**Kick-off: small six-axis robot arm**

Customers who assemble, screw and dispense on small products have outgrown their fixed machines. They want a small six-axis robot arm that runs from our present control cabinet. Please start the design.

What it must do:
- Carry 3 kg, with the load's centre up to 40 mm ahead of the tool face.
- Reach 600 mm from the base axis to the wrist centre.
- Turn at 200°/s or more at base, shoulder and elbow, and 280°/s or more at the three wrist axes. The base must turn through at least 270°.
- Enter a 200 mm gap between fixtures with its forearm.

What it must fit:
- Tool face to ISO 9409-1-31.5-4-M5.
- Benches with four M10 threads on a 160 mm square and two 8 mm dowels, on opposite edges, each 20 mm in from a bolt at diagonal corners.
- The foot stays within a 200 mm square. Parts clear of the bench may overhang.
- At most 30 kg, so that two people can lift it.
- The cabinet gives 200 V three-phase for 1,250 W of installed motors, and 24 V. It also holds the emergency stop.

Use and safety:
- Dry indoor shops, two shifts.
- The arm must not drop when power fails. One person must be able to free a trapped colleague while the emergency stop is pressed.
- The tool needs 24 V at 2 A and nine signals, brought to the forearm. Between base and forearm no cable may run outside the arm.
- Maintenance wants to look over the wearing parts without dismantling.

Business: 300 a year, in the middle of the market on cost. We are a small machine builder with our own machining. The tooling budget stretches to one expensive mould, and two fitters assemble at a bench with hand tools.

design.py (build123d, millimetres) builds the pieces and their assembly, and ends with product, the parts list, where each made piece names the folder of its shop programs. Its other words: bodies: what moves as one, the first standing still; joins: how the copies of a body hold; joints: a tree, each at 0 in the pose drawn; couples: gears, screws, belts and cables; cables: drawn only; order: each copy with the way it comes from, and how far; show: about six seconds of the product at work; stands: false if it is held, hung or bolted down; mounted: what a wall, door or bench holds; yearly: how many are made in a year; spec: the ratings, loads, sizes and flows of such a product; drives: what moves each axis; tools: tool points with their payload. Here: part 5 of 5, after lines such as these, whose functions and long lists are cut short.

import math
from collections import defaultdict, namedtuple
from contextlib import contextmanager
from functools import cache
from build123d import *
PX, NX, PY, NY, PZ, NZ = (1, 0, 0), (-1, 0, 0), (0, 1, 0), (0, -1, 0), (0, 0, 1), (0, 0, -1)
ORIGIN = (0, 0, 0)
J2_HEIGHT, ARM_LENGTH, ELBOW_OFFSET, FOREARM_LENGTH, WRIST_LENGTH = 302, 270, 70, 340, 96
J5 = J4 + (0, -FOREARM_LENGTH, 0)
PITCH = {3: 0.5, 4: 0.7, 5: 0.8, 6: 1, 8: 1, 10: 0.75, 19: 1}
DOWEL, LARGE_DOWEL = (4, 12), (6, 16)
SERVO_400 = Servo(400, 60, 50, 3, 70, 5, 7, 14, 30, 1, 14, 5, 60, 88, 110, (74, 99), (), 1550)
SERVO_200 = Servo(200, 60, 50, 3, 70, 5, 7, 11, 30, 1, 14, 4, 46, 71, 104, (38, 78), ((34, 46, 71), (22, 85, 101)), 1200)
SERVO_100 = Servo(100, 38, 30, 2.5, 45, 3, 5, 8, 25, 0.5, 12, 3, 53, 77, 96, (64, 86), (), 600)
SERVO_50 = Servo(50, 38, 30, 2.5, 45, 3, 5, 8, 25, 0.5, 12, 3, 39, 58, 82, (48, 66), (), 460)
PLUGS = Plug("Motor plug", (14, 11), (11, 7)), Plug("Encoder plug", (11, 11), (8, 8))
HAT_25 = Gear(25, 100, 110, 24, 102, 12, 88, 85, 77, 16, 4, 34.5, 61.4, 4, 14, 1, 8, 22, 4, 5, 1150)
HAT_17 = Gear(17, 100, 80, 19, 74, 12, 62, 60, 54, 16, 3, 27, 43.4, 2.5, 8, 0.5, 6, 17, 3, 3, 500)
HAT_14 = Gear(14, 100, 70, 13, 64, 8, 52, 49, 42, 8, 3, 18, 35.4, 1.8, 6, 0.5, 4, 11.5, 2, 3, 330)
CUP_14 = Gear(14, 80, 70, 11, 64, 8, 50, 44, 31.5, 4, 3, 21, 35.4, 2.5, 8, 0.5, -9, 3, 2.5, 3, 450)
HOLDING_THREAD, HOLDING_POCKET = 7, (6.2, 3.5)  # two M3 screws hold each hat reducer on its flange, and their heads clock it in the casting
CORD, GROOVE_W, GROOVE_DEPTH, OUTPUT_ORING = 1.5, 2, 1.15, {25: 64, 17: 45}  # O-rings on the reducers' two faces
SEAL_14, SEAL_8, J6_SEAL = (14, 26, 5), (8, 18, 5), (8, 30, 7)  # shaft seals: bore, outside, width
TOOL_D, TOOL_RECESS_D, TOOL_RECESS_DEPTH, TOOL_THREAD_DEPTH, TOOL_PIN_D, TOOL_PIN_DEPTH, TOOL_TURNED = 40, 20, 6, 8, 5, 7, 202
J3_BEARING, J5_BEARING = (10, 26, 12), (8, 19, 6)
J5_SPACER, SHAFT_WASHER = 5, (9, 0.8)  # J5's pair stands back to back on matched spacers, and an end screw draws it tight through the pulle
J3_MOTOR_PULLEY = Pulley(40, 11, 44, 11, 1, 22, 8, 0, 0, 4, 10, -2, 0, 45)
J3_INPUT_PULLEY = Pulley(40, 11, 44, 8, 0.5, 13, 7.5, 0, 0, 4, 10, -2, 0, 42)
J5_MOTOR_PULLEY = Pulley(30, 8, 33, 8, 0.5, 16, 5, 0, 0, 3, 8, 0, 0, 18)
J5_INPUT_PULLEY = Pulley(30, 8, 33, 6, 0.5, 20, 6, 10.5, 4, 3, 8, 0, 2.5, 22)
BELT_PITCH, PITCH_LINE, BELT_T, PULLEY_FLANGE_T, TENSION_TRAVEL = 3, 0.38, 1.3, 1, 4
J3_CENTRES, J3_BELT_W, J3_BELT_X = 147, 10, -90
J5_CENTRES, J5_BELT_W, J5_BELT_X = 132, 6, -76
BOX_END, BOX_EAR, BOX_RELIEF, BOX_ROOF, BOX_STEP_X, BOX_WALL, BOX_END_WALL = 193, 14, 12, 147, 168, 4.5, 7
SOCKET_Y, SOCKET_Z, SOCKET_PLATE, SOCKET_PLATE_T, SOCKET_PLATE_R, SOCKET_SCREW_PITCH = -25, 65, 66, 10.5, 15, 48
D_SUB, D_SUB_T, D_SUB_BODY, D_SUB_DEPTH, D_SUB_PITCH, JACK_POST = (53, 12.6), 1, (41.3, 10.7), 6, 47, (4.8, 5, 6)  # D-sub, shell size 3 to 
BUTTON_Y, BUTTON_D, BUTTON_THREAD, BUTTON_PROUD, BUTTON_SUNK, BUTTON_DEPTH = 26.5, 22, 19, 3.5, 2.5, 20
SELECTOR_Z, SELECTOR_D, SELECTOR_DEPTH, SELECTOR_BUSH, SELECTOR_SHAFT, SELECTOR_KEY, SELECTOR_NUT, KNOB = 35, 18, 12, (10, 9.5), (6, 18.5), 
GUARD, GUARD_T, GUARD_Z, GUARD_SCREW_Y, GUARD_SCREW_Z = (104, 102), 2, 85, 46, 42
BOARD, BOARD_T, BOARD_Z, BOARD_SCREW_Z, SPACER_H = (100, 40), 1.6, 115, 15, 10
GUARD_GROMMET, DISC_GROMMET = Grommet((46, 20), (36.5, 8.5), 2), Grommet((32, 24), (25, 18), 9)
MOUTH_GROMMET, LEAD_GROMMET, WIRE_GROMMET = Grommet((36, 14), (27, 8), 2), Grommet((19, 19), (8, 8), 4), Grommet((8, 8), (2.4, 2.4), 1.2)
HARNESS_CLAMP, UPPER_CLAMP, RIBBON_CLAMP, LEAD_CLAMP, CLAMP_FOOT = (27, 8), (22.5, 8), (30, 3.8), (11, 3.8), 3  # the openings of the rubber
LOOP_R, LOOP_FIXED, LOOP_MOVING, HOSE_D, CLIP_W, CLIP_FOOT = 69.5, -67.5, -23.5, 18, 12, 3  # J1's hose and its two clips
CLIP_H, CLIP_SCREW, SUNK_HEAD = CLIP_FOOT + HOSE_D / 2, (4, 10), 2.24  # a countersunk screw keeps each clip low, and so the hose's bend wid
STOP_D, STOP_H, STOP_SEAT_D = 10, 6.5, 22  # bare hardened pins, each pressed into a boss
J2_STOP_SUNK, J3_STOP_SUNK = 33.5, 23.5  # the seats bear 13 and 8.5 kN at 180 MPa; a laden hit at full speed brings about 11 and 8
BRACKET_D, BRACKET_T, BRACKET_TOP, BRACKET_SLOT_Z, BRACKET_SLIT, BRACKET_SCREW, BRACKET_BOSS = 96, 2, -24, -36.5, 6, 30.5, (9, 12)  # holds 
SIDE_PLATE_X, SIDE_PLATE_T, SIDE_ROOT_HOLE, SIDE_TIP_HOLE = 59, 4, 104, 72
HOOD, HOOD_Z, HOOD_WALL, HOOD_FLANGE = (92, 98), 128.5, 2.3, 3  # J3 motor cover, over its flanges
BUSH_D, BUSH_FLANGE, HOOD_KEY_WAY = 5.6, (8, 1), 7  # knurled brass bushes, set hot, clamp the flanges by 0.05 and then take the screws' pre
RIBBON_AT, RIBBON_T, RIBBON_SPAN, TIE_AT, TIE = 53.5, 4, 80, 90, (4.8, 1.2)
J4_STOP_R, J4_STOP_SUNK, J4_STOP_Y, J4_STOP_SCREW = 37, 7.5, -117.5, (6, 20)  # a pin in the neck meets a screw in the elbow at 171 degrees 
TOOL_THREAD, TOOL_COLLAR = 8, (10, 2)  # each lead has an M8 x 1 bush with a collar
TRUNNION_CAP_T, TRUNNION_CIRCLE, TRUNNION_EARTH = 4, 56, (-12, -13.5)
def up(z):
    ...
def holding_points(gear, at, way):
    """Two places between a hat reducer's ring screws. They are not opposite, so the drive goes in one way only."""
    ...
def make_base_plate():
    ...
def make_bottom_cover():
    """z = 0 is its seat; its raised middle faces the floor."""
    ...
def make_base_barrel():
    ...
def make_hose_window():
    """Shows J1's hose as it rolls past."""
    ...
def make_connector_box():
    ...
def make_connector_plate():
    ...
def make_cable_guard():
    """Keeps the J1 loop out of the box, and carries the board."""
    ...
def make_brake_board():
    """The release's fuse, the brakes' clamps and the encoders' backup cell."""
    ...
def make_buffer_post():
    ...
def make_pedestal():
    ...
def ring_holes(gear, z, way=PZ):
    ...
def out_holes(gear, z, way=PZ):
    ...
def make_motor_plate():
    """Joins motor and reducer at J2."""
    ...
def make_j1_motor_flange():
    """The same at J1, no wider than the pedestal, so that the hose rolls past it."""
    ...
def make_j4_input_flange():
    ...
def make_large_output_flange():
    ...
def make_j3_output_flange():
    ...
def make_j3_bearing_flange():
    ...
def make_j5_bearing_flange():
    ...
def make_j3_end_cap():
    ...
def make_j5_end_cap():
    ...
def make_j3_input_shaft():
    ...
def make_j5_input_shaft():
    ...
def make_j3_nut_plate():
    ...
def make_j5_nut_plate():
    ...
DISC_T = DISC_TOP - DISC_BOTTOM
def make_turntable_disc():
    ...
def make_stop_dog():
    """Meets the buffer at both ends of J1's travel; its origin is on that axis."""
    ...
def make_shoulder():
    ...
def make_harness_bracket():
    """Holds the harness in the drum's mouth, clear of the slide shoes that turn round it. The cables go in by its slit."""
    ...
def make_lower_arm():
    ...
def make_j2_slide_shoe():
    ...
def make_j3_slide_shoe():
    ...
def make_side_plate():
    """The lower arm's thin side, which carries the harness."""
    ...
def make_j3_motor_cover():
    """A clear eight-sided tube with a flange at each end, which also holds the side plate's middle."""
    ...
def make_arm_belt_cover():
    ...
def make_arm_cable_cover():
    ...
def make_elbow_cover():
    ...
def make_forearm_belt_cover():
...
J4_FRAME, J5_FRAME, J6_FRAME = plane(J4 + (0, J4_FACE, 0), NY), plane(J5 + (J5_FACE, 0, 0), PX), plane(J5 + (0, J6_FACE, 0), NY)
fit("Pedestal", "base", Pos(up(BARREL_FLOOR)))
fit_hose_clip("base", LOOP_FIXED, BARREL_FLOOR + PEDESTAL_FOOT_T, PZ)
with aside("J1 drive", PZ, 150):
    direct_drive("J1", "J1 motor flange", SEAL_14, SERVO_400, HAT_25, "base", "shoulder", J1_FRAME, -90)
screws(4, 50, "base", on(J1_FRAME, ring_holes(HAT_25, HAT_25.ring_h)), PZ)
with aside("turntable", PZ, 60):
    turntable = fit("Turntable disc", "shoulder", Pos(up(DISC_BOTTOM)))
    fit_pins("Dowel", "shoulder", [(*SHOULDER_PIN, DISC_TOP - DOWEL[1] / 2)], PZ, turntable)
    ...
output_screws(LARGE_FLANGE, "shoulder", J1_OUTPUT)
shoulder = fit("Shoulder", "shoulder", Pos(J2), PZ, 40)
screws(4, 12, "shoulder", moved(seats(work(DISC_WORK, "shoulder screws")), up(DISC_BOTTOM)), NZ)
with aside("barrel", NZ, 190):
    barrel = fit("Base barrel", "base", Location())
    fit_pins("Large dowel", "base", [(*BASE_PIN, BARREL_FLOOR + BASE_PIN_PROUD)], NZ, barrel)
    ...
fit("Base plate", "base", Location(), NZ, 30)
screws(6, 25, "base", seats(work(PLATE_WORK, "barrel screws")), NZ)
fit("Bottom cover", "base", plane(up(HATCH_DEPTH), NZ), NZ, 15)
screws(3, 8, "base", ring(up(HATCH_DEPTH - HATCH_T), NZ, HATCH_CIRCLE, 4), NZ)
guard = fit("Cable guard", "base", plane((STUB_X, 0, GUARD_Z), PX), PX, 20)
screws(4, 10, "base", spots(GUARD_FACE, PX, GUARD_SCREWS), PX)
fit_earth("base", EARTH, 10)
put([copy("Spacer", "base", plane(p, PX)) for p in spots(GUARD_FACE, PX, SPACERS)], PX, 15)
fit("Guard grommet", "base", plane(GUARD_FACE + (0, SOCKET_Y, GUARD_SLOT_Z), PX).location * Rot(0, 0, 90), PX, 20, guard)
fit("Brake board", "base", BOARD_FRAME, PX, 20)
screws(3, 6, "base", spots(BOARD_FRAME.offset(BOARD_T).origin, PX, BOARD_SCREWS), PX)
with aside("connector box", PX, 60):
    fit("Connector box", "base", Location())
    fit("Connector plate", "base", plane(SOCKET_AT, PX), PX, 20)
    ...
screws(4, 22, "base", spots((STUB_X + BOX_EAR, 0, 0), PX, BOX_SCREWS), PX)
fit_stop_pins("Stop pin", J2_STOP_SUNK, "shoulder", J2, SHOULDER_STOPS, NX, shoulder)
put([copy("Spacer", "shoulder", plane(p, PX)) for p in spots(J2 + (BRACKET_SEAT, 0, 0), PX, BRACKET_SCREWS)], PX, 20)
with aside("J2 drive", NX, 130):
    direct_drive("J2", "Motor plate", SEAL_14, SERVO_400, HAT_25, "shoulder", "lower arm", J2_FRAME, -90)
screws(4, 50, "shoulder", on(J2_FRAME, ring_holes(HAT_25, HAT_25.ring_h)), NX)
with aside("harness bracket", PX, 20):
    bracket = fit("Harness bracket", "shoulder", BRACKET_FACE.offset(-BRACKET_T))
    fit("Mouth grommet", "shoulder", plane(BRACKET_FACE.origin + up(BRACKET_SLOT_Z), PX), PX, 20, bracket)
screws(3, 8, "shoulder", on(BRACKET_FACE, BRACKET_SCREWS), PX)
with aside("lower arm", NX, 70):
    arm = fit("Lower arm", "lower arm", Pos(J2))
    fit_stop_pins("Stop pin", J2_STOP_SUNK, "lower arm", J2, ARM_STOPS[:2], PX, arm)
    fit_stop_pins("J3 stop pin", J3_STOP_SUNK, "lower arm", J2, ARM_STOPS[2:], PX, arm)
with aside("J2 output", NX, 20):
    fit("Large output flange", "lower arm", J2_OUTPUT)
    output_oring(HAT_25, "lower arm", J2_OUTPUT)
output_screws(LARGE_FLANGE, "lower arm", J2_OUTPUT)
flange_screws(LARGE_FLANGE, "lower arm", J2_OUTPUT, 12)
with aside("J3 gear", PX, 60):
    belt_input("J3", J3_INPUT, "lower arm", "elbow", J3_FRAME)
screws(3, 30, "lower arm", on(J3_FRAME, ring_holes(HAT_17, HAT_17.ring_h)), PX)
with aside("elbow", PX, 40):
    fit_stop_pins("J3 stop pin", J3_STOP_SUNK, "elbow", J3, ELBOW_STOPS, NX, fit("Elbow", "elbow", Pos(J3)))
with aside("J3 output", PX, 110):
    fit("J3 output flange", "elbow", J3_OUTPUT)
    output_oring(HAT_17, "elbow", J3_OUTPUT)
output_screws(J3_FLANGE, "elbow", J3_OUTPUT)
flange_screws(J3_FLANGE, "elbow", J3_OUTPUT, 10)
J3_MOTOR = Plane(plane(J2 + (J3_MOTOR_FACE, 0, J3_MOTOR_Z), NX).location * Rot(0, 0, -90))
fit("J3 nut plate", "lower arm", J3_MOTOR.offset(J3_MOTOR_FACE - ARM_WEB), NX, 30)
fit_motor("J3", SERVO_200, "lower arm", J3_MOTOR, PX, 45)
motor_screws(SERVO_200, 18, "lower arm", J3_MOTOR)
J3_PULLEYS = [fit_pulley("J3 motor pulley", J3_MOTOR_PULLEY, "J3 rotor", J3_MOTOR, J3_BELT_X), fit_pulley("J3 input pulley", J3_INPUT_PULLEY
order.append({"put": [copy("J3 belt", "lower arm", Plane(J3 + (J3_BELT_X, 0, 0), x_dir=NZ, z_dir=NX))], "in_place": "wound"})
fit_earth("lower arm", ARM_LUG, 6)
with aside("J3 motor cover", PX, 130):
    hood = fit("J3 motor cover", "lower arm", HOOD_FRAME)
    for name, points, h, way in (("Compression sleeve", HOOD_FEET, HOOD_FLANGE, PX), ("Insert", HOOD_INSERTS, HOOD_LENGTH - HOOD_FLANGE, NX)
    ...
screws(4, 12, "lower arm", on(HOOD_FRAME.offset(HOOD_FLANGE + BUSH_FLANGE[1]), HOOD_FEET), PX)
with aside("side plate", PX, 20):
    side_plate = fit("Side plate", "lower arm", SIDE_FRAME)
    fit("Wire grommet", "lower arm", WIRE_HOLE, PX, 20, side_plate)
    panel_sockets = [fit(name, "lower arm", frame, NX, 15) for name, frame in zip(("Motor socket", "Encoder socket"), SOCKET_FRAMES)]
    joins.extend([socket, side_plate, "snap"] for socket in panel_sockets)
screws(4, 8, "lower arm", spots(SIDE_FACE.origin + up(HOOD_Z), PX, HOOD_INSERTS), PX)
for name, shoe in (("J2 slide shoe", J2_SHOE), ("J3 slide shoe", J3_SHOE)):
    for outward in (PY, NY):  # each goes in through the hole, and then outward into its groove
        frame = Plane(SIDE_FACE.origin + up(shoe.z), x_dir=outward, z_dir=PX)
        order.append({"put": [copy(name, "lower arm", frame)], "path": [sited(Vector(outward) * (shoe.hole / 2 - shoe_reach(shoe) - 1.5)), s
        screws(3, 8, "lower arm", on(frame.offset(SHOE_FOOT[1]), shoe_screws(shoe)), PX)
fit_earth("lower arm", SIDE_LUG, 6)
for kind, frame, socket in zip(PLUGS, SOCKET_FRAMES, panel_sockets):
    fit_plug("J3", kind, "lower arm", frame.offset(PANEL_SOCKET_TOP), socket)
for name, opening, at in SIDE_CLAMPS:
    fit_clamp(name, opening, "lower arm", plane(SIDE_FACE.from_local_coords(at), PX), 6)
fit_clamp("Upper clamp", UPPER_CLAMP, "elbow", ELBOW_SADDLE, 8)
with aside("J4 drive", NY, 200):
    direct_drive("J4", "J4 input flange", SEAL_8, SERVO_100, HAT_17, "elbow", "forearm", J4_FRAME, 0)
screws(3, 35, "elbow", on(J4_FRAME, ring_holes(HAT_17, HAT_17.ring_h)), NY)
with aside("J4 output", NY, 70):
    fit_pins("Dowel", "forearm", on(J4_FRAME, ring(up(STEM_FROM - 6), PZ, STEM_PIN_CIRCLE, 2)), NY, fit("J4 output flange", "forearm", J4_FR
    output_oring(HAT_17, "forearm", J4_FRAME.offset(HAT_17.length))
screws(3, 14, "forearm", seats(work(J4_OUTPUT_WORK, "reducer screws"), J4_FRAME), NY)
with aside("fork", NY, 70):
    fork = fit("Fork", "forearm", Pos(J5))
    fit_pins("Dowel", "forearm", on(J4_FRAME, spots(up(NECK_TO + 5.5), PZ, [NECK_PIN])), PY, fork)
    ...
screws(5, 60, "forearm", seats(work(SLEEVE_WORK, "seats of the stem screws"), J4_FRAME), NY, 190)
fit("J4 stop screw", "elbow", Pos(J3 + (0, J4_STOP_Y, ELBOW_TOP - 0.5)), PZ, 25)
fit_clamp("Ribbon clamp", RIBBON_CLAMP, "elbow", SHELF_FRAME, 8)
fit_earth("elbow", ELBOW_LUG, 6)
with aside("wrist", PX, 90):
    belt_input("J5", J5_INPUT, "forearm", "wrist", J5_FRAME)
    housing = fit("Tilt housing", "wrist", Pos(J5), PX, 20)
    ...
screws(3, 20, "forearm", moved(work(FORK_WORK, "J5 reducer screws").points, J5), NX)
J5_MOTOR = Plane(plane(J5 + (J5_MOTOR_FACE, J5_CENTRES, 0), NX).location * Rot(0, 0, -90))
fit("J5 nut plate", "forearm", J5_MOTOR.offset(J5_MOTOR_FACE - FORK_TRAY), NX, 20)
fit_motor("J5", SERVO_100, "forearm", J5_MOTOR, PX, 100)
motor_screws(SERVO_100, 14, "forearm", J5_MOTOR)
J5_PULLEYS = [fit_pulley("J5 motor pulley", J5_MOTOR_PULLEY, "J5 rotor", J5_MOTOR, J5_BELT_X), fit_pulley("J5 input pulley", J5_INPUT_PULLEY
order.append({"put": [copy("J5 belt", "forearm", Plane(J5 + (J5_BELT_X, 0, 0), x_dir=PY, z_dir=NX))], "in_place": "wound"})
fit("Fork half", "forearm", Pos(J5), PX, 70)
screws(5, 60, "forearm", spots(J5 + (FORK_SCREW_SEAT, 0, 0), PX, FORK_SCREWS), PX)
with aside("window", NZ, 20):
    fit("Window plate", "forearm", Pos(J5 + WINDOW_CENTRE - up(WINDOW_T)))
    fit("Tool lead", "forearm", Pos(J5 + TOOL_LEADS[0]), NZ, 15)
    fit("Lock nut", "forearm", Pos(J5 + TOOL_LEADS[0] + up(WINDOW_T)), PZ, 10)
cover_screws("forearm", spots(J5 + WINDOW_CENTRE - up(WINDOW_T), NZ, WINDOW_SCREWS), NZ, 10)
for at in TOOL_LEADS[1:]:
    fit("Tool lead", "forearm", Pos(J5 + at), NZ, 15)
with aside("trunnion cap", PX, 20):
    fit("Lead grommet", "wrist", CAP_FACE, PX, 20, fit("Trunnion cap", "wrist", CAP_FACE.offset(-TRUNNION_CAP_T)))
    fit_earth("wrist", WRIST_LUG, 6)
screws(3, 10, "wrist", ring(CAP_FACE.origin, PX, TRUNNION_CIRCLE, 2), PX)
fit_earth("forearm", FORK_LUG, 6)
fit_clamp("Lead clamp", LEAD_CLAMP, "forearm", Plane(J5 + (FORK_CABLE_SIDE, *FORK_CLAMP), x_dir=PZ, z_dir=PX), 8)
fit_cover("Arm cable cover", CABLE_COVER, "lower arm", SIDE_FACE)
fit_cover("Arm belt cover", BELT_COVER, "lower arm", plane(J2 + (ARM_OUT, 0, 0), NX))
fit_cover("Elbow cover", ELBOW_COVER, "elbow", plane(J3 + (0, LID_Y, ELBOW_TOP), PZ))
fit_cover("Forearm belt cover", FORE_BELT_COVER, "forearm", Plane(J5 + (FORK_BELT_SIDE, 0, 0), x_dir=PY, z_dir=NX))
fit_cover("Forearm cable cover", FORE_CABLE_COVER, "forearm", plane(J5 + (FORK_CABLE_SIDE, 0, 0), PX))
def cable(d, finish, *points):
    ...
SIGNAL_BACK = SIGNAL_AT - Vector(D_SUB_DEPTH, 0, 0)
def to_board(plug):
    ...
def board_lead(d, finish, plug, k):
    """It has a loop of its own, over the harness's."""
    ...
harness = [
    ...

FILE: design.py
    board_lead(3, "red rubber", "supply", 2), board_lead(4, "black rubber", "brakes", 1), board_lead(3, "black rubber", "backup", 0),
    cable(2, "red rubber", ("base", (BOX_END - BUTTON_DEPTH + 3, BUTTON_Y, SOCKET_Z + 7), PZ), ("base", (181, 22, 116), (-0.1, -0.4, 1)), ("base", (160, -20, 136), NX),
          ("base", (146, 14, 126), (0, 1, -0.5)), *to_board("button")),
    # From the button to the selector, and from there to the brakes' contacts
    cable(2, "red rubber", *[("base", (BOX_END - BUTTON_DEPTH + 3, BUTTON_Y, z), NZ) for z in (SOCKET_Z - 7, 51, SELECTOR_Z + SELECTOR_D / 2)]),
    cable(3, "black rubber", ("base", (180, BUTTON_Y - SELECTOR_D / 2, SELECTOR_Z), NY), ("base", (178, 8, 52), PZ), ("base", (177, 7, 84), PZ), ("base", (170, -5, 104), (0, -0.2, 1)),
          ("base", SIGNAL_BACK + (0, 19.5, -3), PX)),
]

# ================================================================ The pieces
ORANGE, GREY, CAST, BAR = "#b8560e paint", "#b4b4b6 paint", "aluminium A356", "aluminium 6061-T6"
MADE = {
    "Base plate": (BAR, GREY), "Bottom cover": ("aluminium 5052-H32", ORANGE), "Base barrel": (CAST, GREY), "Connector box": (CAST, ORANGE), "Connector plate": (BAR, ORANGE),
    "Cable guard": ("steel DC01", "zinc steel"), "Brake board": ("FR4", "green"), "Buffer post": ("free-cutting steel 11SMnPb30", "zinc steel"), "Pedestal": (BAR, "aluminium"),
    "Motor plate": (BAR, "#d2d214 paint"), "Large output flange": (BAR, ORANGE), "Turntable disc": (BAR, ORANGE), "Stop dog": ("steel C45", ORANGE), "Shoulder": (CAST, ORANGE),
    "Lower arm": (CAST, ORANGE), "Side plate": ("aluminium 5052-H32", ORANGE), "J3 motor cover": ("PC", "clear"), "Arm belt cover": ("PETG", "clear"), "Arm cable cover": ("PETG", "clear"),
    "J3 bearing flange": (BAR, "aluminium"), "J3 end cap": ("aluminium 5052-H32", "aluminium"), "J3 input shaft": ("alloy steel 42CrMo4", "blackened steel"), "J3 nut plate": ("mild steel S235", "zinc steel"),
    "J3 output flange": (BAR, "aluminium"), "Elbow": (CAST, ORANGE), "Elbow cover": ("PETG", "clear"), "J4 input flange": (BAR, "aluminium"), "J4 output flange": (BAR, "aluminium"), "J4 sleeve": (BAR, ORANGE),
    "Fork": (CAST, ORANGE), "Fork half": (CAST, ORANGE), "Window plate": ("acrylic", "clear"), "Forearm belt cover": ("PETG", "clear"), "Forearm cable cover": ("PETG", "clear"),
    "J5 bearing flange": (BAR, "aluminium"), "J5 end cap": ("aluminium 5052-H32", "aluminium"), "J5 input shaft": ("alloy steel 42CrMo4", "blackened steel"), "J5 nut plate": ("mild steel S235", "zinc steel"),
    "Tilt housing": (CAST, "#85838c paint"), "J6 motor cover": ("PA12", ORANGE),
    "J1 motor flange": (BAR, "aluminium"), "Hose window": ("acrylic", "clear"), "Harness bracket": ("steel DC01", "zinc steel"), "Trunnion cap": ("aluminium 5052-H32", "aluminium"),
    "J4 cable cheek": ("PA12", "white plastic"), "J2 slide shoe": ("PA12", "white plastic"), "J3 slide shoe": ("PA12", "white plastic"),
}


def unit(name, material, finish, grams=None, threads=None):
    return {"bought": name, "material": material, "finish": finish, **({"grams": round(grams)} if grams else {}), **({"threads": threads} if threads else {})}


def thread(d, start, way, length, male=False):
    """A thread that runs in from a face; "way" points out of that face."""
    return {"male": male, "d": d, "pitch": PITCH[d], "from": list(Vector(start)), "to": list(Vector(start) - Vector(way) * length)}

def bought_pieces():
    pieces = {name: {"bought": "ISO4762 " + name.split()[1]} for name in places if name.startswith("Screw")}
    pieces |= {name: {"bought": f"ORING {name.split()[1]}x{CORD}", "material": "rubber NBR"} for name in places if name.startswith("O-ring")}
    for s in (SERVO_400, SERVO_200, SERVO_100, SERVO_50):
        name = f"AC servo motor {s.watts} W 200 V 3000 rpm (6000 at most), {s.frame} frame, with 24 V brake, absolute encoder, and thermal protector that the encoder reports"
        pieces[f"Stator {s.watts} W"] = unit(name, "steel", "#8e90a4 paint", 0.5 * s.grams)
        pieces[f"Rotor {s.watts} W"] = unit(name, "steel", "steel", 0.2 * s.grams, [thread(s.end_screw, up(s.reach), PZ, 10)])
        pieces[f"Brake {s.watts} W"] = unit(name, "steel", "#8e90a4 paint", 0.24 * s.grams)
        pieces[f"Encoder {s.watts} W"] = unit(name, "PBT-GF30", "#55565e plastic", 0.06 * s.grams)
    for g, finish in ((HAT_25, "steel"), (HAT_17, "steel"), (HAT_14, "#28b432 paint")):
        name = f"strain wave reducer, hat type, {'high-torque series, ' * (g is HAT_17)}size {g.size}, {g.ratio}:1, with crossed-roller bearing"
        threads = [thread(3, p, NZ, HOLDING_THREAD) for p in holding_points(g, ORIGIN, PZ)] + [thread(g.screw, p, NZ, g.ring_h) for p in ring_holes(g, 0) if g is HAT_14]
        pieces[f"Flexspline {g.size}"] = unit(name, "steel", finish, 0.45 * g.grams, threads)
        pieces[f"Crossed rollers {g.size}"] = unit(name, "steel", "chrome", 0.04 * g.out_d * g.roller ** 2)
        pieces[f"Circular spline {g.size}"] = unit(name, "steel", finish, 0.37 * g.grams, [thread(g.screw, p, PZ, out_thread(g)) for p in out_holes(g, g.length)])
        pieces[f"Wave generator {g.size}"] = unit(name, "steel", "steel", 0.13 * g.grams)
    cup = f"strain wave reducer, flat cup type, size 14, {CUP_14.ratio}:1, with crossed-roller bearing and ISO 9409-1-31.5-4-M5 face"
    pieces["J6 circular spline"] = unit(cup, "steel", "blackened steel", 0.55 * CUP_14.grams)
    pieces["J6 crossed rollers"] = unit(cup, "steel", "chrome", 0.03 * CUP_14.grams)
    pieces["Tool flange"] = unit(cup, "steel", "#2408b4 paint", 0.32 * CUP_14.grams, [thread(5, p, PZ, TOOL_THREAD_DEPTH) for p in TOOL_SCREWS])
    pieces["J6 wave generator"] = unit(cup, "steel", "steel", 0.1 * CUP_14.grams)
    for name, kind, size, grams in (("J3 bearing", "double-row angular contact ball bearing 3000-2RS", J3_BEARING, 22), ("J5 bearing", "angular contact ball bearing 719/8-2RS", J5_BEARING, 7)):
        for race, share in (("inner", 0.4), ("outer", 0.6)):
            pieces[f"{name} {race} ring"] = unit("{}, {} x {} x {}".format(kind, *size), "bearing steel 100Cr6", "steel", share * grams)
    for name, p in (("J3 motor", J3_MOTOR_PULLEY), ("J3 input", J3_INPUT_PULLEY), ("J5 motor", J5_MOTOR_PULLEY), ("J5 input", J5_INPUT_PULLEY)):
        pieces[f"{name} pulley"] = unit(f"timing pulley HTD 3M, {p.teeth} teeth, bore {p.bore}", "aluminium 6061-T6", "aluminium", p.grams,
                                        [thread(p.screw, (0, tip_radius(p), p.screw_at), PY, tip_radius(p) - p.bore / 2)])
    for name, p, centres, width in (("J3", J3_MOTOR_PULLEY, J3_CENTRES, J3_BELT_W), ("J5", J5_MOTOR_PULLEY, J5_CENTRES, J5_BELT_W)):
        pieces[f"{name} belt"] = unit(f"timing belt HTD {2 * centres + p.teeth * BELT_PITCH}-3M-{width}", "rubber CR", "#b8b0ac rubber")
    for name, seal in (("Shaft seal 14", SEAL_14), ("Shaft seal 8", SEAL_8), ("J6 shaft seal", J6_SEAL)):
        pieces[name] = unit("rotary shaft seal {} x {} x {}".format(*seal), "rubber NBR", "black rubber")
    for name, kind, wall in (("Guard", GUARD_GROMMET, GUARD_T), ("Disc", DISC_GROMMET, DISC_T), ("Mouth", MOUTH_GROMMET, BRACKET_T), ("Lead", LEAD_GROMMET, TRUNNION_CAP_T), ("Wire", WIRE_GROMMET, SIDE_PLATE_T)):
        pieces[f"{name} grommet"] = unit("split strain-relief grommet {} x {} for {} mm".format(*kind.hole, wall), "rubber EPDM", "black rubber")
    for name, opening in (("Harness", HARNESS_CLAMP), ("Upper", UPPER_CLAMP), ("Ribbon", RIBBON_CLAMP), ("Lead", LEAD_CLAMP)):
        pieces[f"{name} clamp"] = unit("flat cable saddle with rubber lining, {} x {}".format(*opening), "PA6", "black plastic")
    for side in ("inner", "outer"):
        pieces[f"J5 {side} spacer"] = unit(f"{side} spacer ring of a matched preload set, {J5_SPACER} wide", "steel", "steel")
    return pieces | {
        "Set screw M4": {"bought": "ISO4026 M4x10"}, "Set screw M3": {"bought": "ISO4026 M3x8"}, "J4 stop screw": {"bought": "ISO4026 M{}x{}".format(*J4_STOP_SCREW)},
        "Dowel": {"bought": "ISO2338 {}x{}".format(*DOWEL)}, "Large dowel": {"bought": "ISO2338 {}x{}".format(*LARGE_DOWEL)}, "Lock nut": {"bought": "ISO4035 M8x1"},
        "Clip screw": {"bought": "ISO10642 M{}x{}".format(*CLIP_SCREW)},
        "Cover screw": unit("cap screw M3 x 8 with captive washer and nylon patch", "steel", "blackened steel", threads=[thread(3, ORIGIN, PZ, COVER_SCREW_LENGTH, True)]),
        "Shaft washer": unit("large washer ISO 7093 M3", "steel", "zinc steel"),
        "Compression sleeve": unit("knurled flanged compression sleeve for M4", "brass", "brass"),
        "Insert": unit("knurled flanged insert M4", "brass", "brass", threads=[thread(4, up(BUSH_FLANGE[1]), PZ, HOOD_FLANGE + BUSH_FLANGE[1])]),
        "Spacer": unit("hexagon spacer M3 x 10, male and female", "steel", "zinc steel", 2, [thread(3, ORIGIN, PZ, 8, True), thread(3, up(SPACER_H), PZ, 7)]),
        "Jack post": unit("D-sub jack post M3, male and female", "brass", "zinc steel", 1, [thread(3, ORIGIN, PZ, JACK_POST[2], True), thread(3, up(JACK_POST[1]), PZ, 0.7 * JACK_POST[1])]),
        **{name: unit(f"hardened and ground dowel pin ISO 8734 {STOP_D} m6 x {sunk + STOP_H:g}", "steel", ORANGE) for name, sunk in (("Stop pin", J2_STOP_SUNK), ("J3 stop pin", J3_STOP_SUNK))},
        "Buffer ring": unit("polyurethane buffer ring 12 x 20, 90 Shore A", "TPU", "#b4b4cc rubber"),
        "Motor plug": unit("latching servo power and brake plug, 6 ways, 250 V 9 A", "PBT-GF30", "black plastic", 4),
        "Encoder plug": unit("latching encoder plug, 7 ways, 30 V 1 A", "PBT-GF30", "#3c4a3c plastic", 3),
        "Motor socket": unit("snap-in panel socket for the servo power and brake plug, 6 ways, 250 V 9 A", "PA6", "black plastic", 4),
        "Encoder socket": unit("snap-in panel socket for the encoder plug, 7 ways, 30 V 1 A", "PA6", "#3c4a3c plastic", 3),
        "Connector": unit("panel power connector, 24 ways with leading earth, 250 V 10 A", "PBT-GF30", "#8c8a6a plastic", 70),
        "Signal connector": unit("high-density D-sub panel connector, 44 ways, crimp contacts, 60 V 3 A", "PBT-GF30", "zinc steel", 14),
        "Brake release button": unit("push button 19 mm with sunk face, 24 V 3 A, normally open", "brass", "#c8c814 paint", 20, [thread(BUTTON_THREAD, ORIGIN, PZ, 14, True)]),
        "Axis selector": unit("miniature rotary switch, 1 pole, 6 ways, non-shorting, 24 V 0.5 A, with M10 x 0.75 bush and key", "PBT-GF30", "black plastic", 10,
                              [thread(SELECTOR_BUSH[0], up(SELECTOR_BUSH[1]), PZ, SELECTOR_BUSH[1], True)]),
        "Selector nut": unit("thin nut M10 x 0.75, 14 across flats", "brass", "zinc steel", 2, [thread(SELECTOR_BUSH[0], up(SELECTOR_NUT[1]), PZ, SELECTOR_NUT[1])]),
        "Selector knob": unit("pointer knob 18 for a 6 mm shaft", "PA6", "#c8c814 plastic", 3),
        "Hose clip": unit(f"snap clip for cable hose {HOSE_D}", "PA6", "black plastic"),
        "Cable tie": unit("cable tie {} x {}".format(*TIE), "PA6", "black plastic") | {"flexible": True},
        "Earth lug": unit("ring terminal M4 for one or two wires of 1.5 mm2", "copper", "zinc steel"),
        "Lock washer": unit("serrated lock washer DIN 6798 A 4.3", "spring steel", "zinc steel"),
        "Sealing cap": unit("sealing cap 20", "PA6", "#f0e4e0 plastic"),
        "Tool lead": unit("tool lead with M8 x 1 panel bush and 4-way plug, 24 V 2 A", "PA6", "#9496ac plastic", 10, [thread(TOOL_THREAD, up(TOOL_BUSH), PZ, TOOL_BUSH, True)]),
    }


def copies(name, shape):
    return [place * shape for place in places[name]]


if __name__ == "__main__":
    assembly = Compound(children=[
        *copies("Pedestal", make_pedestal()),  # Pedestal
        *copies("Motor plate", make_motor_plate()),  # Motor plate
        *copies("J1 motor flange", make_j1_motor_flange()),  # J1 motor flange
        *copies("Turntable disc", make_turntable_disc()),  # Turntable disc
        *copies("Large output flange", make_large_output_flange()),  # Large output flange
        *copies("Stop dog", make_stop_dog()),  # Stop dog
        *copies("Shoulder", make_shoulder()),  # Shoulder
        *copies("Base barrel", make_base_barrel()),  # Base barrel
        *copies("Hose window", make_hose_window()),  # Hose window
        *copies("Buffer post", make_buffer_post()),  # Buffer post
        *copies("Base plate", make_base_plate()),  # Base plate
        *copies("Bottom cover", make_bottom_cover()),  # Bottom cover
        *copies("Cable guard", make_cable_guard()),  # Cable guard
        *copies("Brake board", make_brake_board()),  # Brake board
        *copies("Connector box", make_connector_box()),  # Connector box
        *copies("Connector plate", make_connector_plate()),  # Connector plate
        *copies("Harness bracket", make_harness_bracket()),  # Harness bracket
        *copies("Lower arm", make_lower_arm()),  # Lower arm
        *copies("J3 bearing flange", make_j3_bearing_flange()),  # J3 bearing flange
        *copies("J3 end cap", make_j3_end_cap()),  # J3 end cap
        *copies("J3 input shaft", make_j3_input_shaft()),  # J3 input shaft
        *copies("Elbow", make_elbow()),  # Elbow
        *copies("J3 output flange", make_j3_output_flange()),  # J3 output flange
        *copies("J3 nut plate", make_j3_nut_plate()),  # J3 nut plate
        *copies("J4 input flange", make_j4_input_flange()),  # J4 input flange
        *copies("J4 output flange", make_j4_output_flange()),  # J4 output flange
        *copies("Fork", make_fork()),  # Fork
        *copies("J4 sleeve", make_j4_sleeve()),  # J4 sleeve
        *copies("J5 bearing flange", make_j5_bearing_flange()),  # J5 bearing flange
        *copies("J5 end cap", make_j5_end_cap()),  # J5 end cap
        *copies("J5 input shaft", make_j5_input_shaft()),  # J5 input shaft
        *copies("Tilt housing", make_tilt_housing()),  # Tilt housing
        *copies("J6 motor cover", make_j6_motor_cover()),  # J6 motor cover
        *copies("J5 nut plate", make_j5_nut_plate()),  # J5 nut plate
        *copies("Fork half", make_fork_half()),  # Fork half
        *copies("Window plate", make_window_plate()),  # Window plate
        *copies("Trunnion cap", make_trunnion_cap()),  # Trunnion cap
        *copies("J3 motor cover", make_j3_motor_cover()),  # J3 motor cover
        *copies("Side plate", make_side_plate()),  # Side plate
        *copies("Arm cable cover", make_arm_cable_cover()),  # Arm cable cover
        *copies("Arm belt cover", make_arm_belt_cover()),  # Arm belt cover
        *copies("Elbow cover", make_elbow_cover()),  # Elbow cover
        *copies("Forearm belt cover", make_forearm_belt_cover()),  # Forearm belt cover
        *copies("Forearm cable cover", make_forearm_cable_cover()),  # Forearm cable cover
        *copies("J4 cable cheek", make_j4_cable_cheek()),  # J4 cable cheek
        *copies("J2 slide shoe", make_j2_slide_shoe()),  # J2 slide shoe
        *copies("J3 slide shoe", make_j3_slide_shoe()),  # J3 slide shoe
        *copies("Shaft seal 14", make_shaft_seal(*SEAL_14)),  # Shaft seal 14
        *copies("Stator 400 W", make_stator(SERVO_400)),  # Stator 400 W
        *copies("Rotor 400 W", make_rotor(SERVO_400)),  # Rotor 400 W
        *copies("Brake 400 W", make_brake(SERVO_400)),  # Brake 400 W
        *copies("Encoder 400 W", make_encoder(SERVO_400)),  # Encoder 400 W
        *copies("Motor plug", make_plug(PLUGS[0])),  # Motor plug
        *copies("Encoder plug", make_plug(PLUGS[1])),  # Encoder plug
        *copies("Motor socket", make_panel_socket(PLUGS[0])),  # Motor socket
        *copies("Encoder socket", make_panel_socket(PLUGS[1])),  # Encoder socket
        *copies("O-ring 90", make_oring(90)),  # O-ring 90
        *copies("Flexspline 25", make_flexspline(HAT_25)),  # Flexspline 25
        *copies("Crossed rollers 25", make_crossed_rollers(HAT_25)),  # Crossed rollers 25
        *copies("Circular spline 25", make_circular_spline(HAT_25)),  # Circular spline 25
        *copies("Wave generator 25", make_wave_generator(HAT_25)),  # Wave generator 25
        *copies("O-ring 64", make_oring(64)),  # O-ring 64
        *copies("Disc grommet", make_grommet(DISC_GROMMET, DISC_T)),  # Disc grommet
        *copies("Buffer ring", make_buffer_ring()),  # Buffer ring
        *copies("Lock washer", make_lock_washer()),  # Lock washer
        *copies("Earth lug", make_earth_lug()),  # Earth lug
        *copies("Spacer", make_spacer(5.5, SPACER_H, 8)),  # Spacer
        *copies("Jack post", make_spacer(*JACK_POST)),  # Jack post
        *copies("Guard grommet", make_grommet(GUARD_GROMMET, GUARD_T)),  # Guard grommet
        *copies("Mouth grommet", make_grommet(MOUTH_GROMMET, BRACKET_T)),  # Mouth grommet
        *copies("Lead grommet", make_grommet(LEAD_GROMMET, TRUNNION_CAP_T)),  # Lead grommet
        *copies("Wire grommet", make_grommet(WIRE_GROMMET, SIDE_PLATE_T)),  # Wire grommet
        *copies("Connector", make_connector()),  # Connector
        *copies("Signal connector", make_signal_connector()),  # Signal connector
        *copies("Brake release button", make_button()),  # Brake release button
        *copies("Axis selector", make_axis_selector()),  # Axis selector
        *copies("Selector nut", make_selector_nut()),  # Selector nut
        *copies("Selector knob", make_selector_knob()),  # Selector knob
        *copies("Stop pin", make_stop_pin(J2_STOP_SUNK)),  # Stop pin
        *copies("J3 stop pin", make_stop_pin(J3_STOP_SUNK)),  # J3 stop pin
        *copies("J3 bearing inner ring", make_bearing_ring(J3_BEARING, outer=False)),  # J3 bearing inner ring
        *copies("J3 bearing outer ring", make_bearing_ring(J3_BEARING, outer=True)),  # J3 bearing outer ring
        *copies("Flexspline 17", make_flexspline(HAT_17)),  # Flexspline 17
        *copies("Crossed rollers 17", make_crossed_rollers(HAT_17)),  # Crossed rollers 17
        *copies("Circular spline 17", make_circular_spline(HAT_17)),  # Circular spline 17
        *copies("Wave generator 17", make_wave_generator(HAT_17)),  # Wave generator 17
        *copies("O-ring 45", make_oring(45)),  # O-ring 45
        *copies("Stator 200 W", make_stator(SERVO_200)),  # Stator 200 W
        *copies("Rotor 200 W", make_rotor(SERVO_200)),  # Rotor 200 W
        *copies("Brake 200 W", make_brake(SERVO_200)),  # Brake 200 W
        *copies("Encoder 200 W", make_encoder(SERVO_200)),  # Encoder 200 W
        *copies("J3 motor pulley", make_pulley(J3_MOTOR_PULLEY)),  # J3 motor pulley
        *copies("Set screw M4", make_set_screw(4, 10)),  # Set screw M4
        *copies("J3 input pulley", make_pulley(J3_INPUT_PULLEY)),  # J3 input pulley
        *copies("J3 belt", make_belt(J3_MOTOR_PULLEY, J3_CENTRES, J3_BELT_W)),  # J3 belt
        *copies("Shaft seal 8", make_shaft_seal(*SEAL_8)),  # Shaft seal 8
        *copies("Stator 100 W", make_stator(SERVO_100)),  # Stator 100 W
        *copies("Rotor 100 W", make_rotor(SERVO_100)),  # Rotor 100 W
        *copies("Brake 100 W", make_brake(SERVO_100)),  # Brake 100 W
        *copies("Encoder 100 W", make_encoder(SERVO_100)),  # Encoder 100 W
        *copies("Dowel", make_dowel(*DOWEL)),  # Dowel
        *copies("Large dowel", make_dowel(*LARGE_DOWEL)),  # Large dowel
        *copies("J4 stop screw", make_set_screw(*J4_STOP_SCREW)),  # J4 stop screw
        *copies("J5 bearing inner ring", make_bearing_ring(J5_BEARING, outer=False)),  # J5 bearing inner ring
        *copies("J5 bearing outer ring", make_bearing_ring(J5_BEARING, outer=True)),  # J5 bearing outer ring
        *copies("J5 inner spacer", make_bearing_spacer(outer=False)),  # J5 inner spacer
        *copies("J5 outer spacer", make_bearing_spacer(outer=True)),  # J5 outer spacer
        *copies("Shaft washer", make_shaft_washer()),  # Shaft washer
        *copies("O-ring 54", make_oring(54)),  # O-ring 54
        *copies("Flexspline 14", make_flexspline(HAT_14)),  # Flexspline 14
        *copies("Crossed rollers 14", make_crossed_rollers(HAT_14)),  # Crossed rollers 14
        *copies("Circular spline 14", make_circular_spline(HAT_14)),  # Circular spline 14
        *copies("Wave generator 14", make_wave_generator(HAT_14)),  # Wave generator 14
        *copies("J6 shaft seal", make_shaft_seal(*J6_SEAL)),  # J6 shaft seal
        *copies("Stator 50 W", make_stator(SERVO_50)),  # Stator 50 W
        *copies("Rotor 50 W", make_rotor(SERVO_50)),  # Rotor 50 W
        *copies("Brake 50 W", make_brake(SERVO_50)),  # Brake 50 W
        *copies("Encoder 50 W", make_encoder(SERVO_50)),  # Encoder 50 W
        *copies("Tool flange", make_tool_flange()),  # Tool flange
        *copies("J6 crossed rollers", make_crossed_rollers(CUP_14)),  # J6 crossed rollers
        *copies("J6 circular spline", make_j6_circular_spline()),  # J6 circular spline
        *copies("J6 wave generator", make_wave_generator(CUP_14)),  # J6 wave generator
        *copies("Sealing cap", make_sealing_cap()),  # Sealing cap
        *copies("J5 motor pulley", make_pulley(J5_MOTOR_PULLEY)),  # J5 motor pulley
        *copies("Set screw M3", make_set_screw(3, 8)),  # Set screw M3
        *copies("J5 input pulley", make_pulley(J5_INPUT_PULLEY)),  # J5 input pulley
        *copies("J5 belt", make_belt(J5_MOTOR_PULLEY, J5_CENTRES, J5_BELT_W)),  # J5 belt
        *copies("Tool lead", make_tool_lead()),  # Tool lead
        *copies("Lock nut", make_lock_nut()),  # Lock nut
        *copies("Compression sleeve", make_bush(4.2)),  # Compression sleeve
        *copies("Insert", make_bush(4)),  # Insert
        *copies("Harness clamp", make_clamp(HARNESS_CLAMP)),  # Harness clamp
        *copies("Upper clamp", make_clamp(UPPER_CLAMP)),  # Upper clamp
        *copies("Ribbon clamp", make_clamp(RIBBON_CLAMP)),  # Ribbon clamp
        *copies("Lead clamp", make_clamp(LEAD_CLAMP)),  # Lead clamp
        *copies("Hose clip", make_hose_clip()),  # Hose clip
        *copies("Clip screw", make_countersunk_screw(*CLIP_SCREW)),  # Clip screw
        *copies("Cable tie", make_cable_tie()),  # Cable tie
        *copies("Cover screw", make_cover_screw()),  # Cover screw
        *copies("Screw M3x6", make_screw(3, 6)),  # Screw M3x6
        *copies("Screw M3x8", make_screw(3, 8)),  # Screw M3x8
        *copies("Screw M3x10", make_screw(3, 10)),  # Screw M3x10
        *copies("Screw M3x14", make_screw(3, 14)),  # Screw M3x14
        *copies("Screw M3x16", make_screw(3, 16)),  # Screw M3x16
        *copies("Screw M3x20", make_screw(3, 20)),  # Screw M3x20
        *copies("Screw M3x30", make_screw(3, 30)),  # Screw M3x30
        *copies("Screw M3x35", make_screw(3, 35)),  # Screw M3x35
        *copies("Screw M4x5", make_screw(4, 5)),  # Screw M4x5
        *copies("Screw M4x6", make_screw(4, 6)),  # Screw M4x6
        *copies("Screw M4x8", make_screw(4, 8)),  # Screw M4x8
        *copies("Screw M4x10", make_screw(4, 10)),  # Screw M4x10
        *copies("Screw M4x12", make_screw(4, 12)),  # Screw M4x12
        *copies("Screw M4x16", make_screw(4, 16)),  # Screw M4x16
        *copies("Screw M4x22", make_screw(4, 22)),  # Screw M4x22
        *copies("Screw M4x25", make_screw(4, 25)),  # Screw M4x25
        *copies("Screw M4x50", make_screw(4, 50)),  # Screw M4x50
        *copies("Screw M5x12", make_screw(5, 12)),  # Screw M5x12
        *copies("Screw M5x18", make_screw(5, 18)),  # Screw M5x18
        *copies("Screw M5x60", make_screw(5, 60)),  # Screw M5x60
        *copies("Screw M6x25", make_screw(6, 25)),  # Screw M6x25
    ])


def hinge(name, base, moves, frame, way, travel=None):
    return {"name": name, "type": "hinge", "on": base, "moves": moves, "at": sited(frame.origin), "axis": sited(way), **({"range": travel} if travel else {})}


def geared(joint, follower, ratio):
    return {"follows": follower, "drive": joint, "ratio": ratio, "between": [reducers[joint][3], reducers[joint][0 if joint == "J6" else 2]], "unit": True}


def drive(joint, rated, peak, speed):
    return {"joint": joint, "by": motors[joint][:2], "rated": rated, "peak": peak, "speed": speed, "brake": True}


product = {
    "name": "Small six-axis robot arm, 3 kg, 600 mm",
    "yearly": 300,

    "pieces": {name: {"folder": name.lower().replace(" ", "_"), "material": material, "finish": finish} for name, (material, finish) in MADE.items()} | bought_pieces(),
    "bodies": dict(bodies),
    "joins": joins,
    "joints": [
        hinge("J1", "base", "shoulder", J1_FRAME, PZ, [-209, 121]),  # 165 each way from mid travel; the dog meets the buffer ring at -211.3 and 122.4
        hinge("J2", "shoulder", "lower arm", J2_FRAME, PX, [-110, 110]),
        hinge("J3", "lower arm", "elbow", J3_FRAME, PX, [-110, 70]),
        hinge("J4", "elbow", "forearm", J4_FRAME, NY, [-160, 160]),
        hinge("J5", "forearm", "wrist", J5_FRAME, PX, [-120, 120]),
        hinge("J6", "wrist", "flange", J6_FRAME, NY, [-400, 400]),  # no cable crosses J6, so it alone has no stop
        hinge("J1 motor", "base", "J1 rotor", J1_FRAME, PZ),
        hinge("J2 motor", "shoulder", "J2 rotor", J2_FRAME, PX),
        hinge("J3 shaft", "lower arm", "J3 input", J3_FRAME, PX),
        hinge("J3 motor", "lower arm", "J3 rotor", J3_MOTOR, PX),
        hinge("J4 motor", "elbow", "J4 rotor", J4_FRAME, NY),
        hinge("J5 shaft", "forearm", "J5 input", J5_FRAME, PX),
        hinge("J5 motor", "forearm", "J5 rotor", J5_MOTOR, PX),
        hinge("J6 motor", "wrist", "J6 rotor", J6_FRAME, NY),
    ],
    # With the flexspline held, the circular spline follows the motor at 1 : ratio + 1; the cup turns against it
    "couples": [
        geared("J1", "J1 motor", HAT_25.ratio + 1), geared("J2", "J2 motor", HAT_25.ratio + 1), geared("J3", "J3 shaft", HAT_17.ratio + 1),
        geared("J4", "J4 motor", HAT_17.ratio + 1), geared("J5", "J5 shaft", HAT_14.ratio + 1), geared("J6", "J6 motor", -CUP_14.ratio),
        {"follows": "J3 motor", "drive": "J3 shaft", "between": J3_PULLEYS, "belt": "J3 belt-1"},
        {"follows": "J5 motor", "drive": "J5 shaft", "between": J5_PULLEYS, "belt": "J5 belt-1"},
    ],
    # The reducers' ratings, which the motors reach at 72% efficiency. Size 17 is of the high-torque series: J3, which holds 28 N m level and laden, has its full rating, and J4 what its motor gives.
    # The 3 kg may have their centre up to 55 mm off the flange; J5 sets that limit
    "drives": [drive("J1", 65, 150, 250), drive("J2", 65, 150, 250), drive("J3", 31, 70, 250), drive("J4", 23, 52, 320), drive("J5", 5, 18, 320), drive("J6", 5, 18, 420)],
    "tools": [{"on": "Tool flange-1", "at": sited(J5 + (0, -WRIST_LENGTH, 0)), "payload_kg": 3}],
    # Rails. All come from the controller's cabinet. The power connector, 10 A a contact, takes only the 18 phases, 2 for earth and 2 for the motor cables' screens.
    # The signal connector, 3 A a contact, takes all of 24 V and less: 6 brakes and 2 returns, 12 data and 4 for 5 V, 2 for the backup, 2 and 2 returns for the release, and 11 tool;
    # its shell takes the screens. The cables are screened robot cables with thin FEP cores, rated for a twist of 360 degrees a metre; shared rails are spliced behind the connector.
    #   motors    200 V three-phase and earth, a drive each; rated / peak: J1, J2 2.8 / 8.5 A on 0.5 mm2; J3 1.6 / 4.8 A, J4, J5 1 / 3 A and J6 0.6 / 1.8 A on 0.25 mm2; the orange cables
    #   brakes    24 V, 0.3 A each, an output each, on a pair with its own screen and sheath in the same orange cables; behind the power connector the pairs leave them, in a black sleeve,
    #             for the signal connector. The board clamps each coil at about -38 V, so that its brake closes quickly
    #   encoders  5 V, 0.1 A each, and a serial pair to that axis's drive, which also carries the thermal protector's signal; the green cables
    #   backup    3.6 V from the board's cell: thin black cable to its two contacts, where a core of each green cable is spliced on
    #   release   24 V, 0.3 A, from the cabinet's auxiliary supply, which neither the stop button nor the enabling switch cuts: signal connector, red cable, the board's fuse, the button,
    #             the selector, black cable to the chosen brake's contact. One hand holds the button, and the other is free to bear the arm
    #   tool      24 V, 2 A, and nine signals; the three grey cables to the leads under the forearm
    #   earth     green and yellow, 1.5 mm2, with a lug and a screw of its own on barrel, turntable, side plate, lower arm, elbow, fork and wrist; each motor's earth core besides
    # The two-channel stop button is in the cabinet: it cuts the drives and the brakes' outputs, and the brakes close. The release stays live.
    "cables": harness,
    "order": order,
    "show": [
        {"move": {"J1": -35, "J2": 30, "J3": 10, "J5": 50}, "seconds": 1.2},
        {"move": {"J2": 48, "J3": 8, "J5": 34, "J6": 90}, "seconds": 0.7},
        {"move": {"J2": 5, "J3": -10, "J5": 70}, "seconds": 0.8},
        {"move": {"J1": 120, "J4": 90, "J5": -60, "J6": -180}, "seconds": 1.3},
        {"move": {"J2": 40, "J3": 15, "J4": 0, "J5": 35, "J6": 0}, "seconds": 1},
        {"move": {"J1": 0, "J2": 0, "J3": 0, "J5": 0}, "seconds": 1.3},
    ],
    "stands": False,
    "mounted": ["Base plate-1"],
    "spec": {"grams": 25000, "volts": 200, "watts": 1250, "mates": [["Tool flange-1", "PCD 31.5"], ["Base plate-1", "holes 160"]]},
}
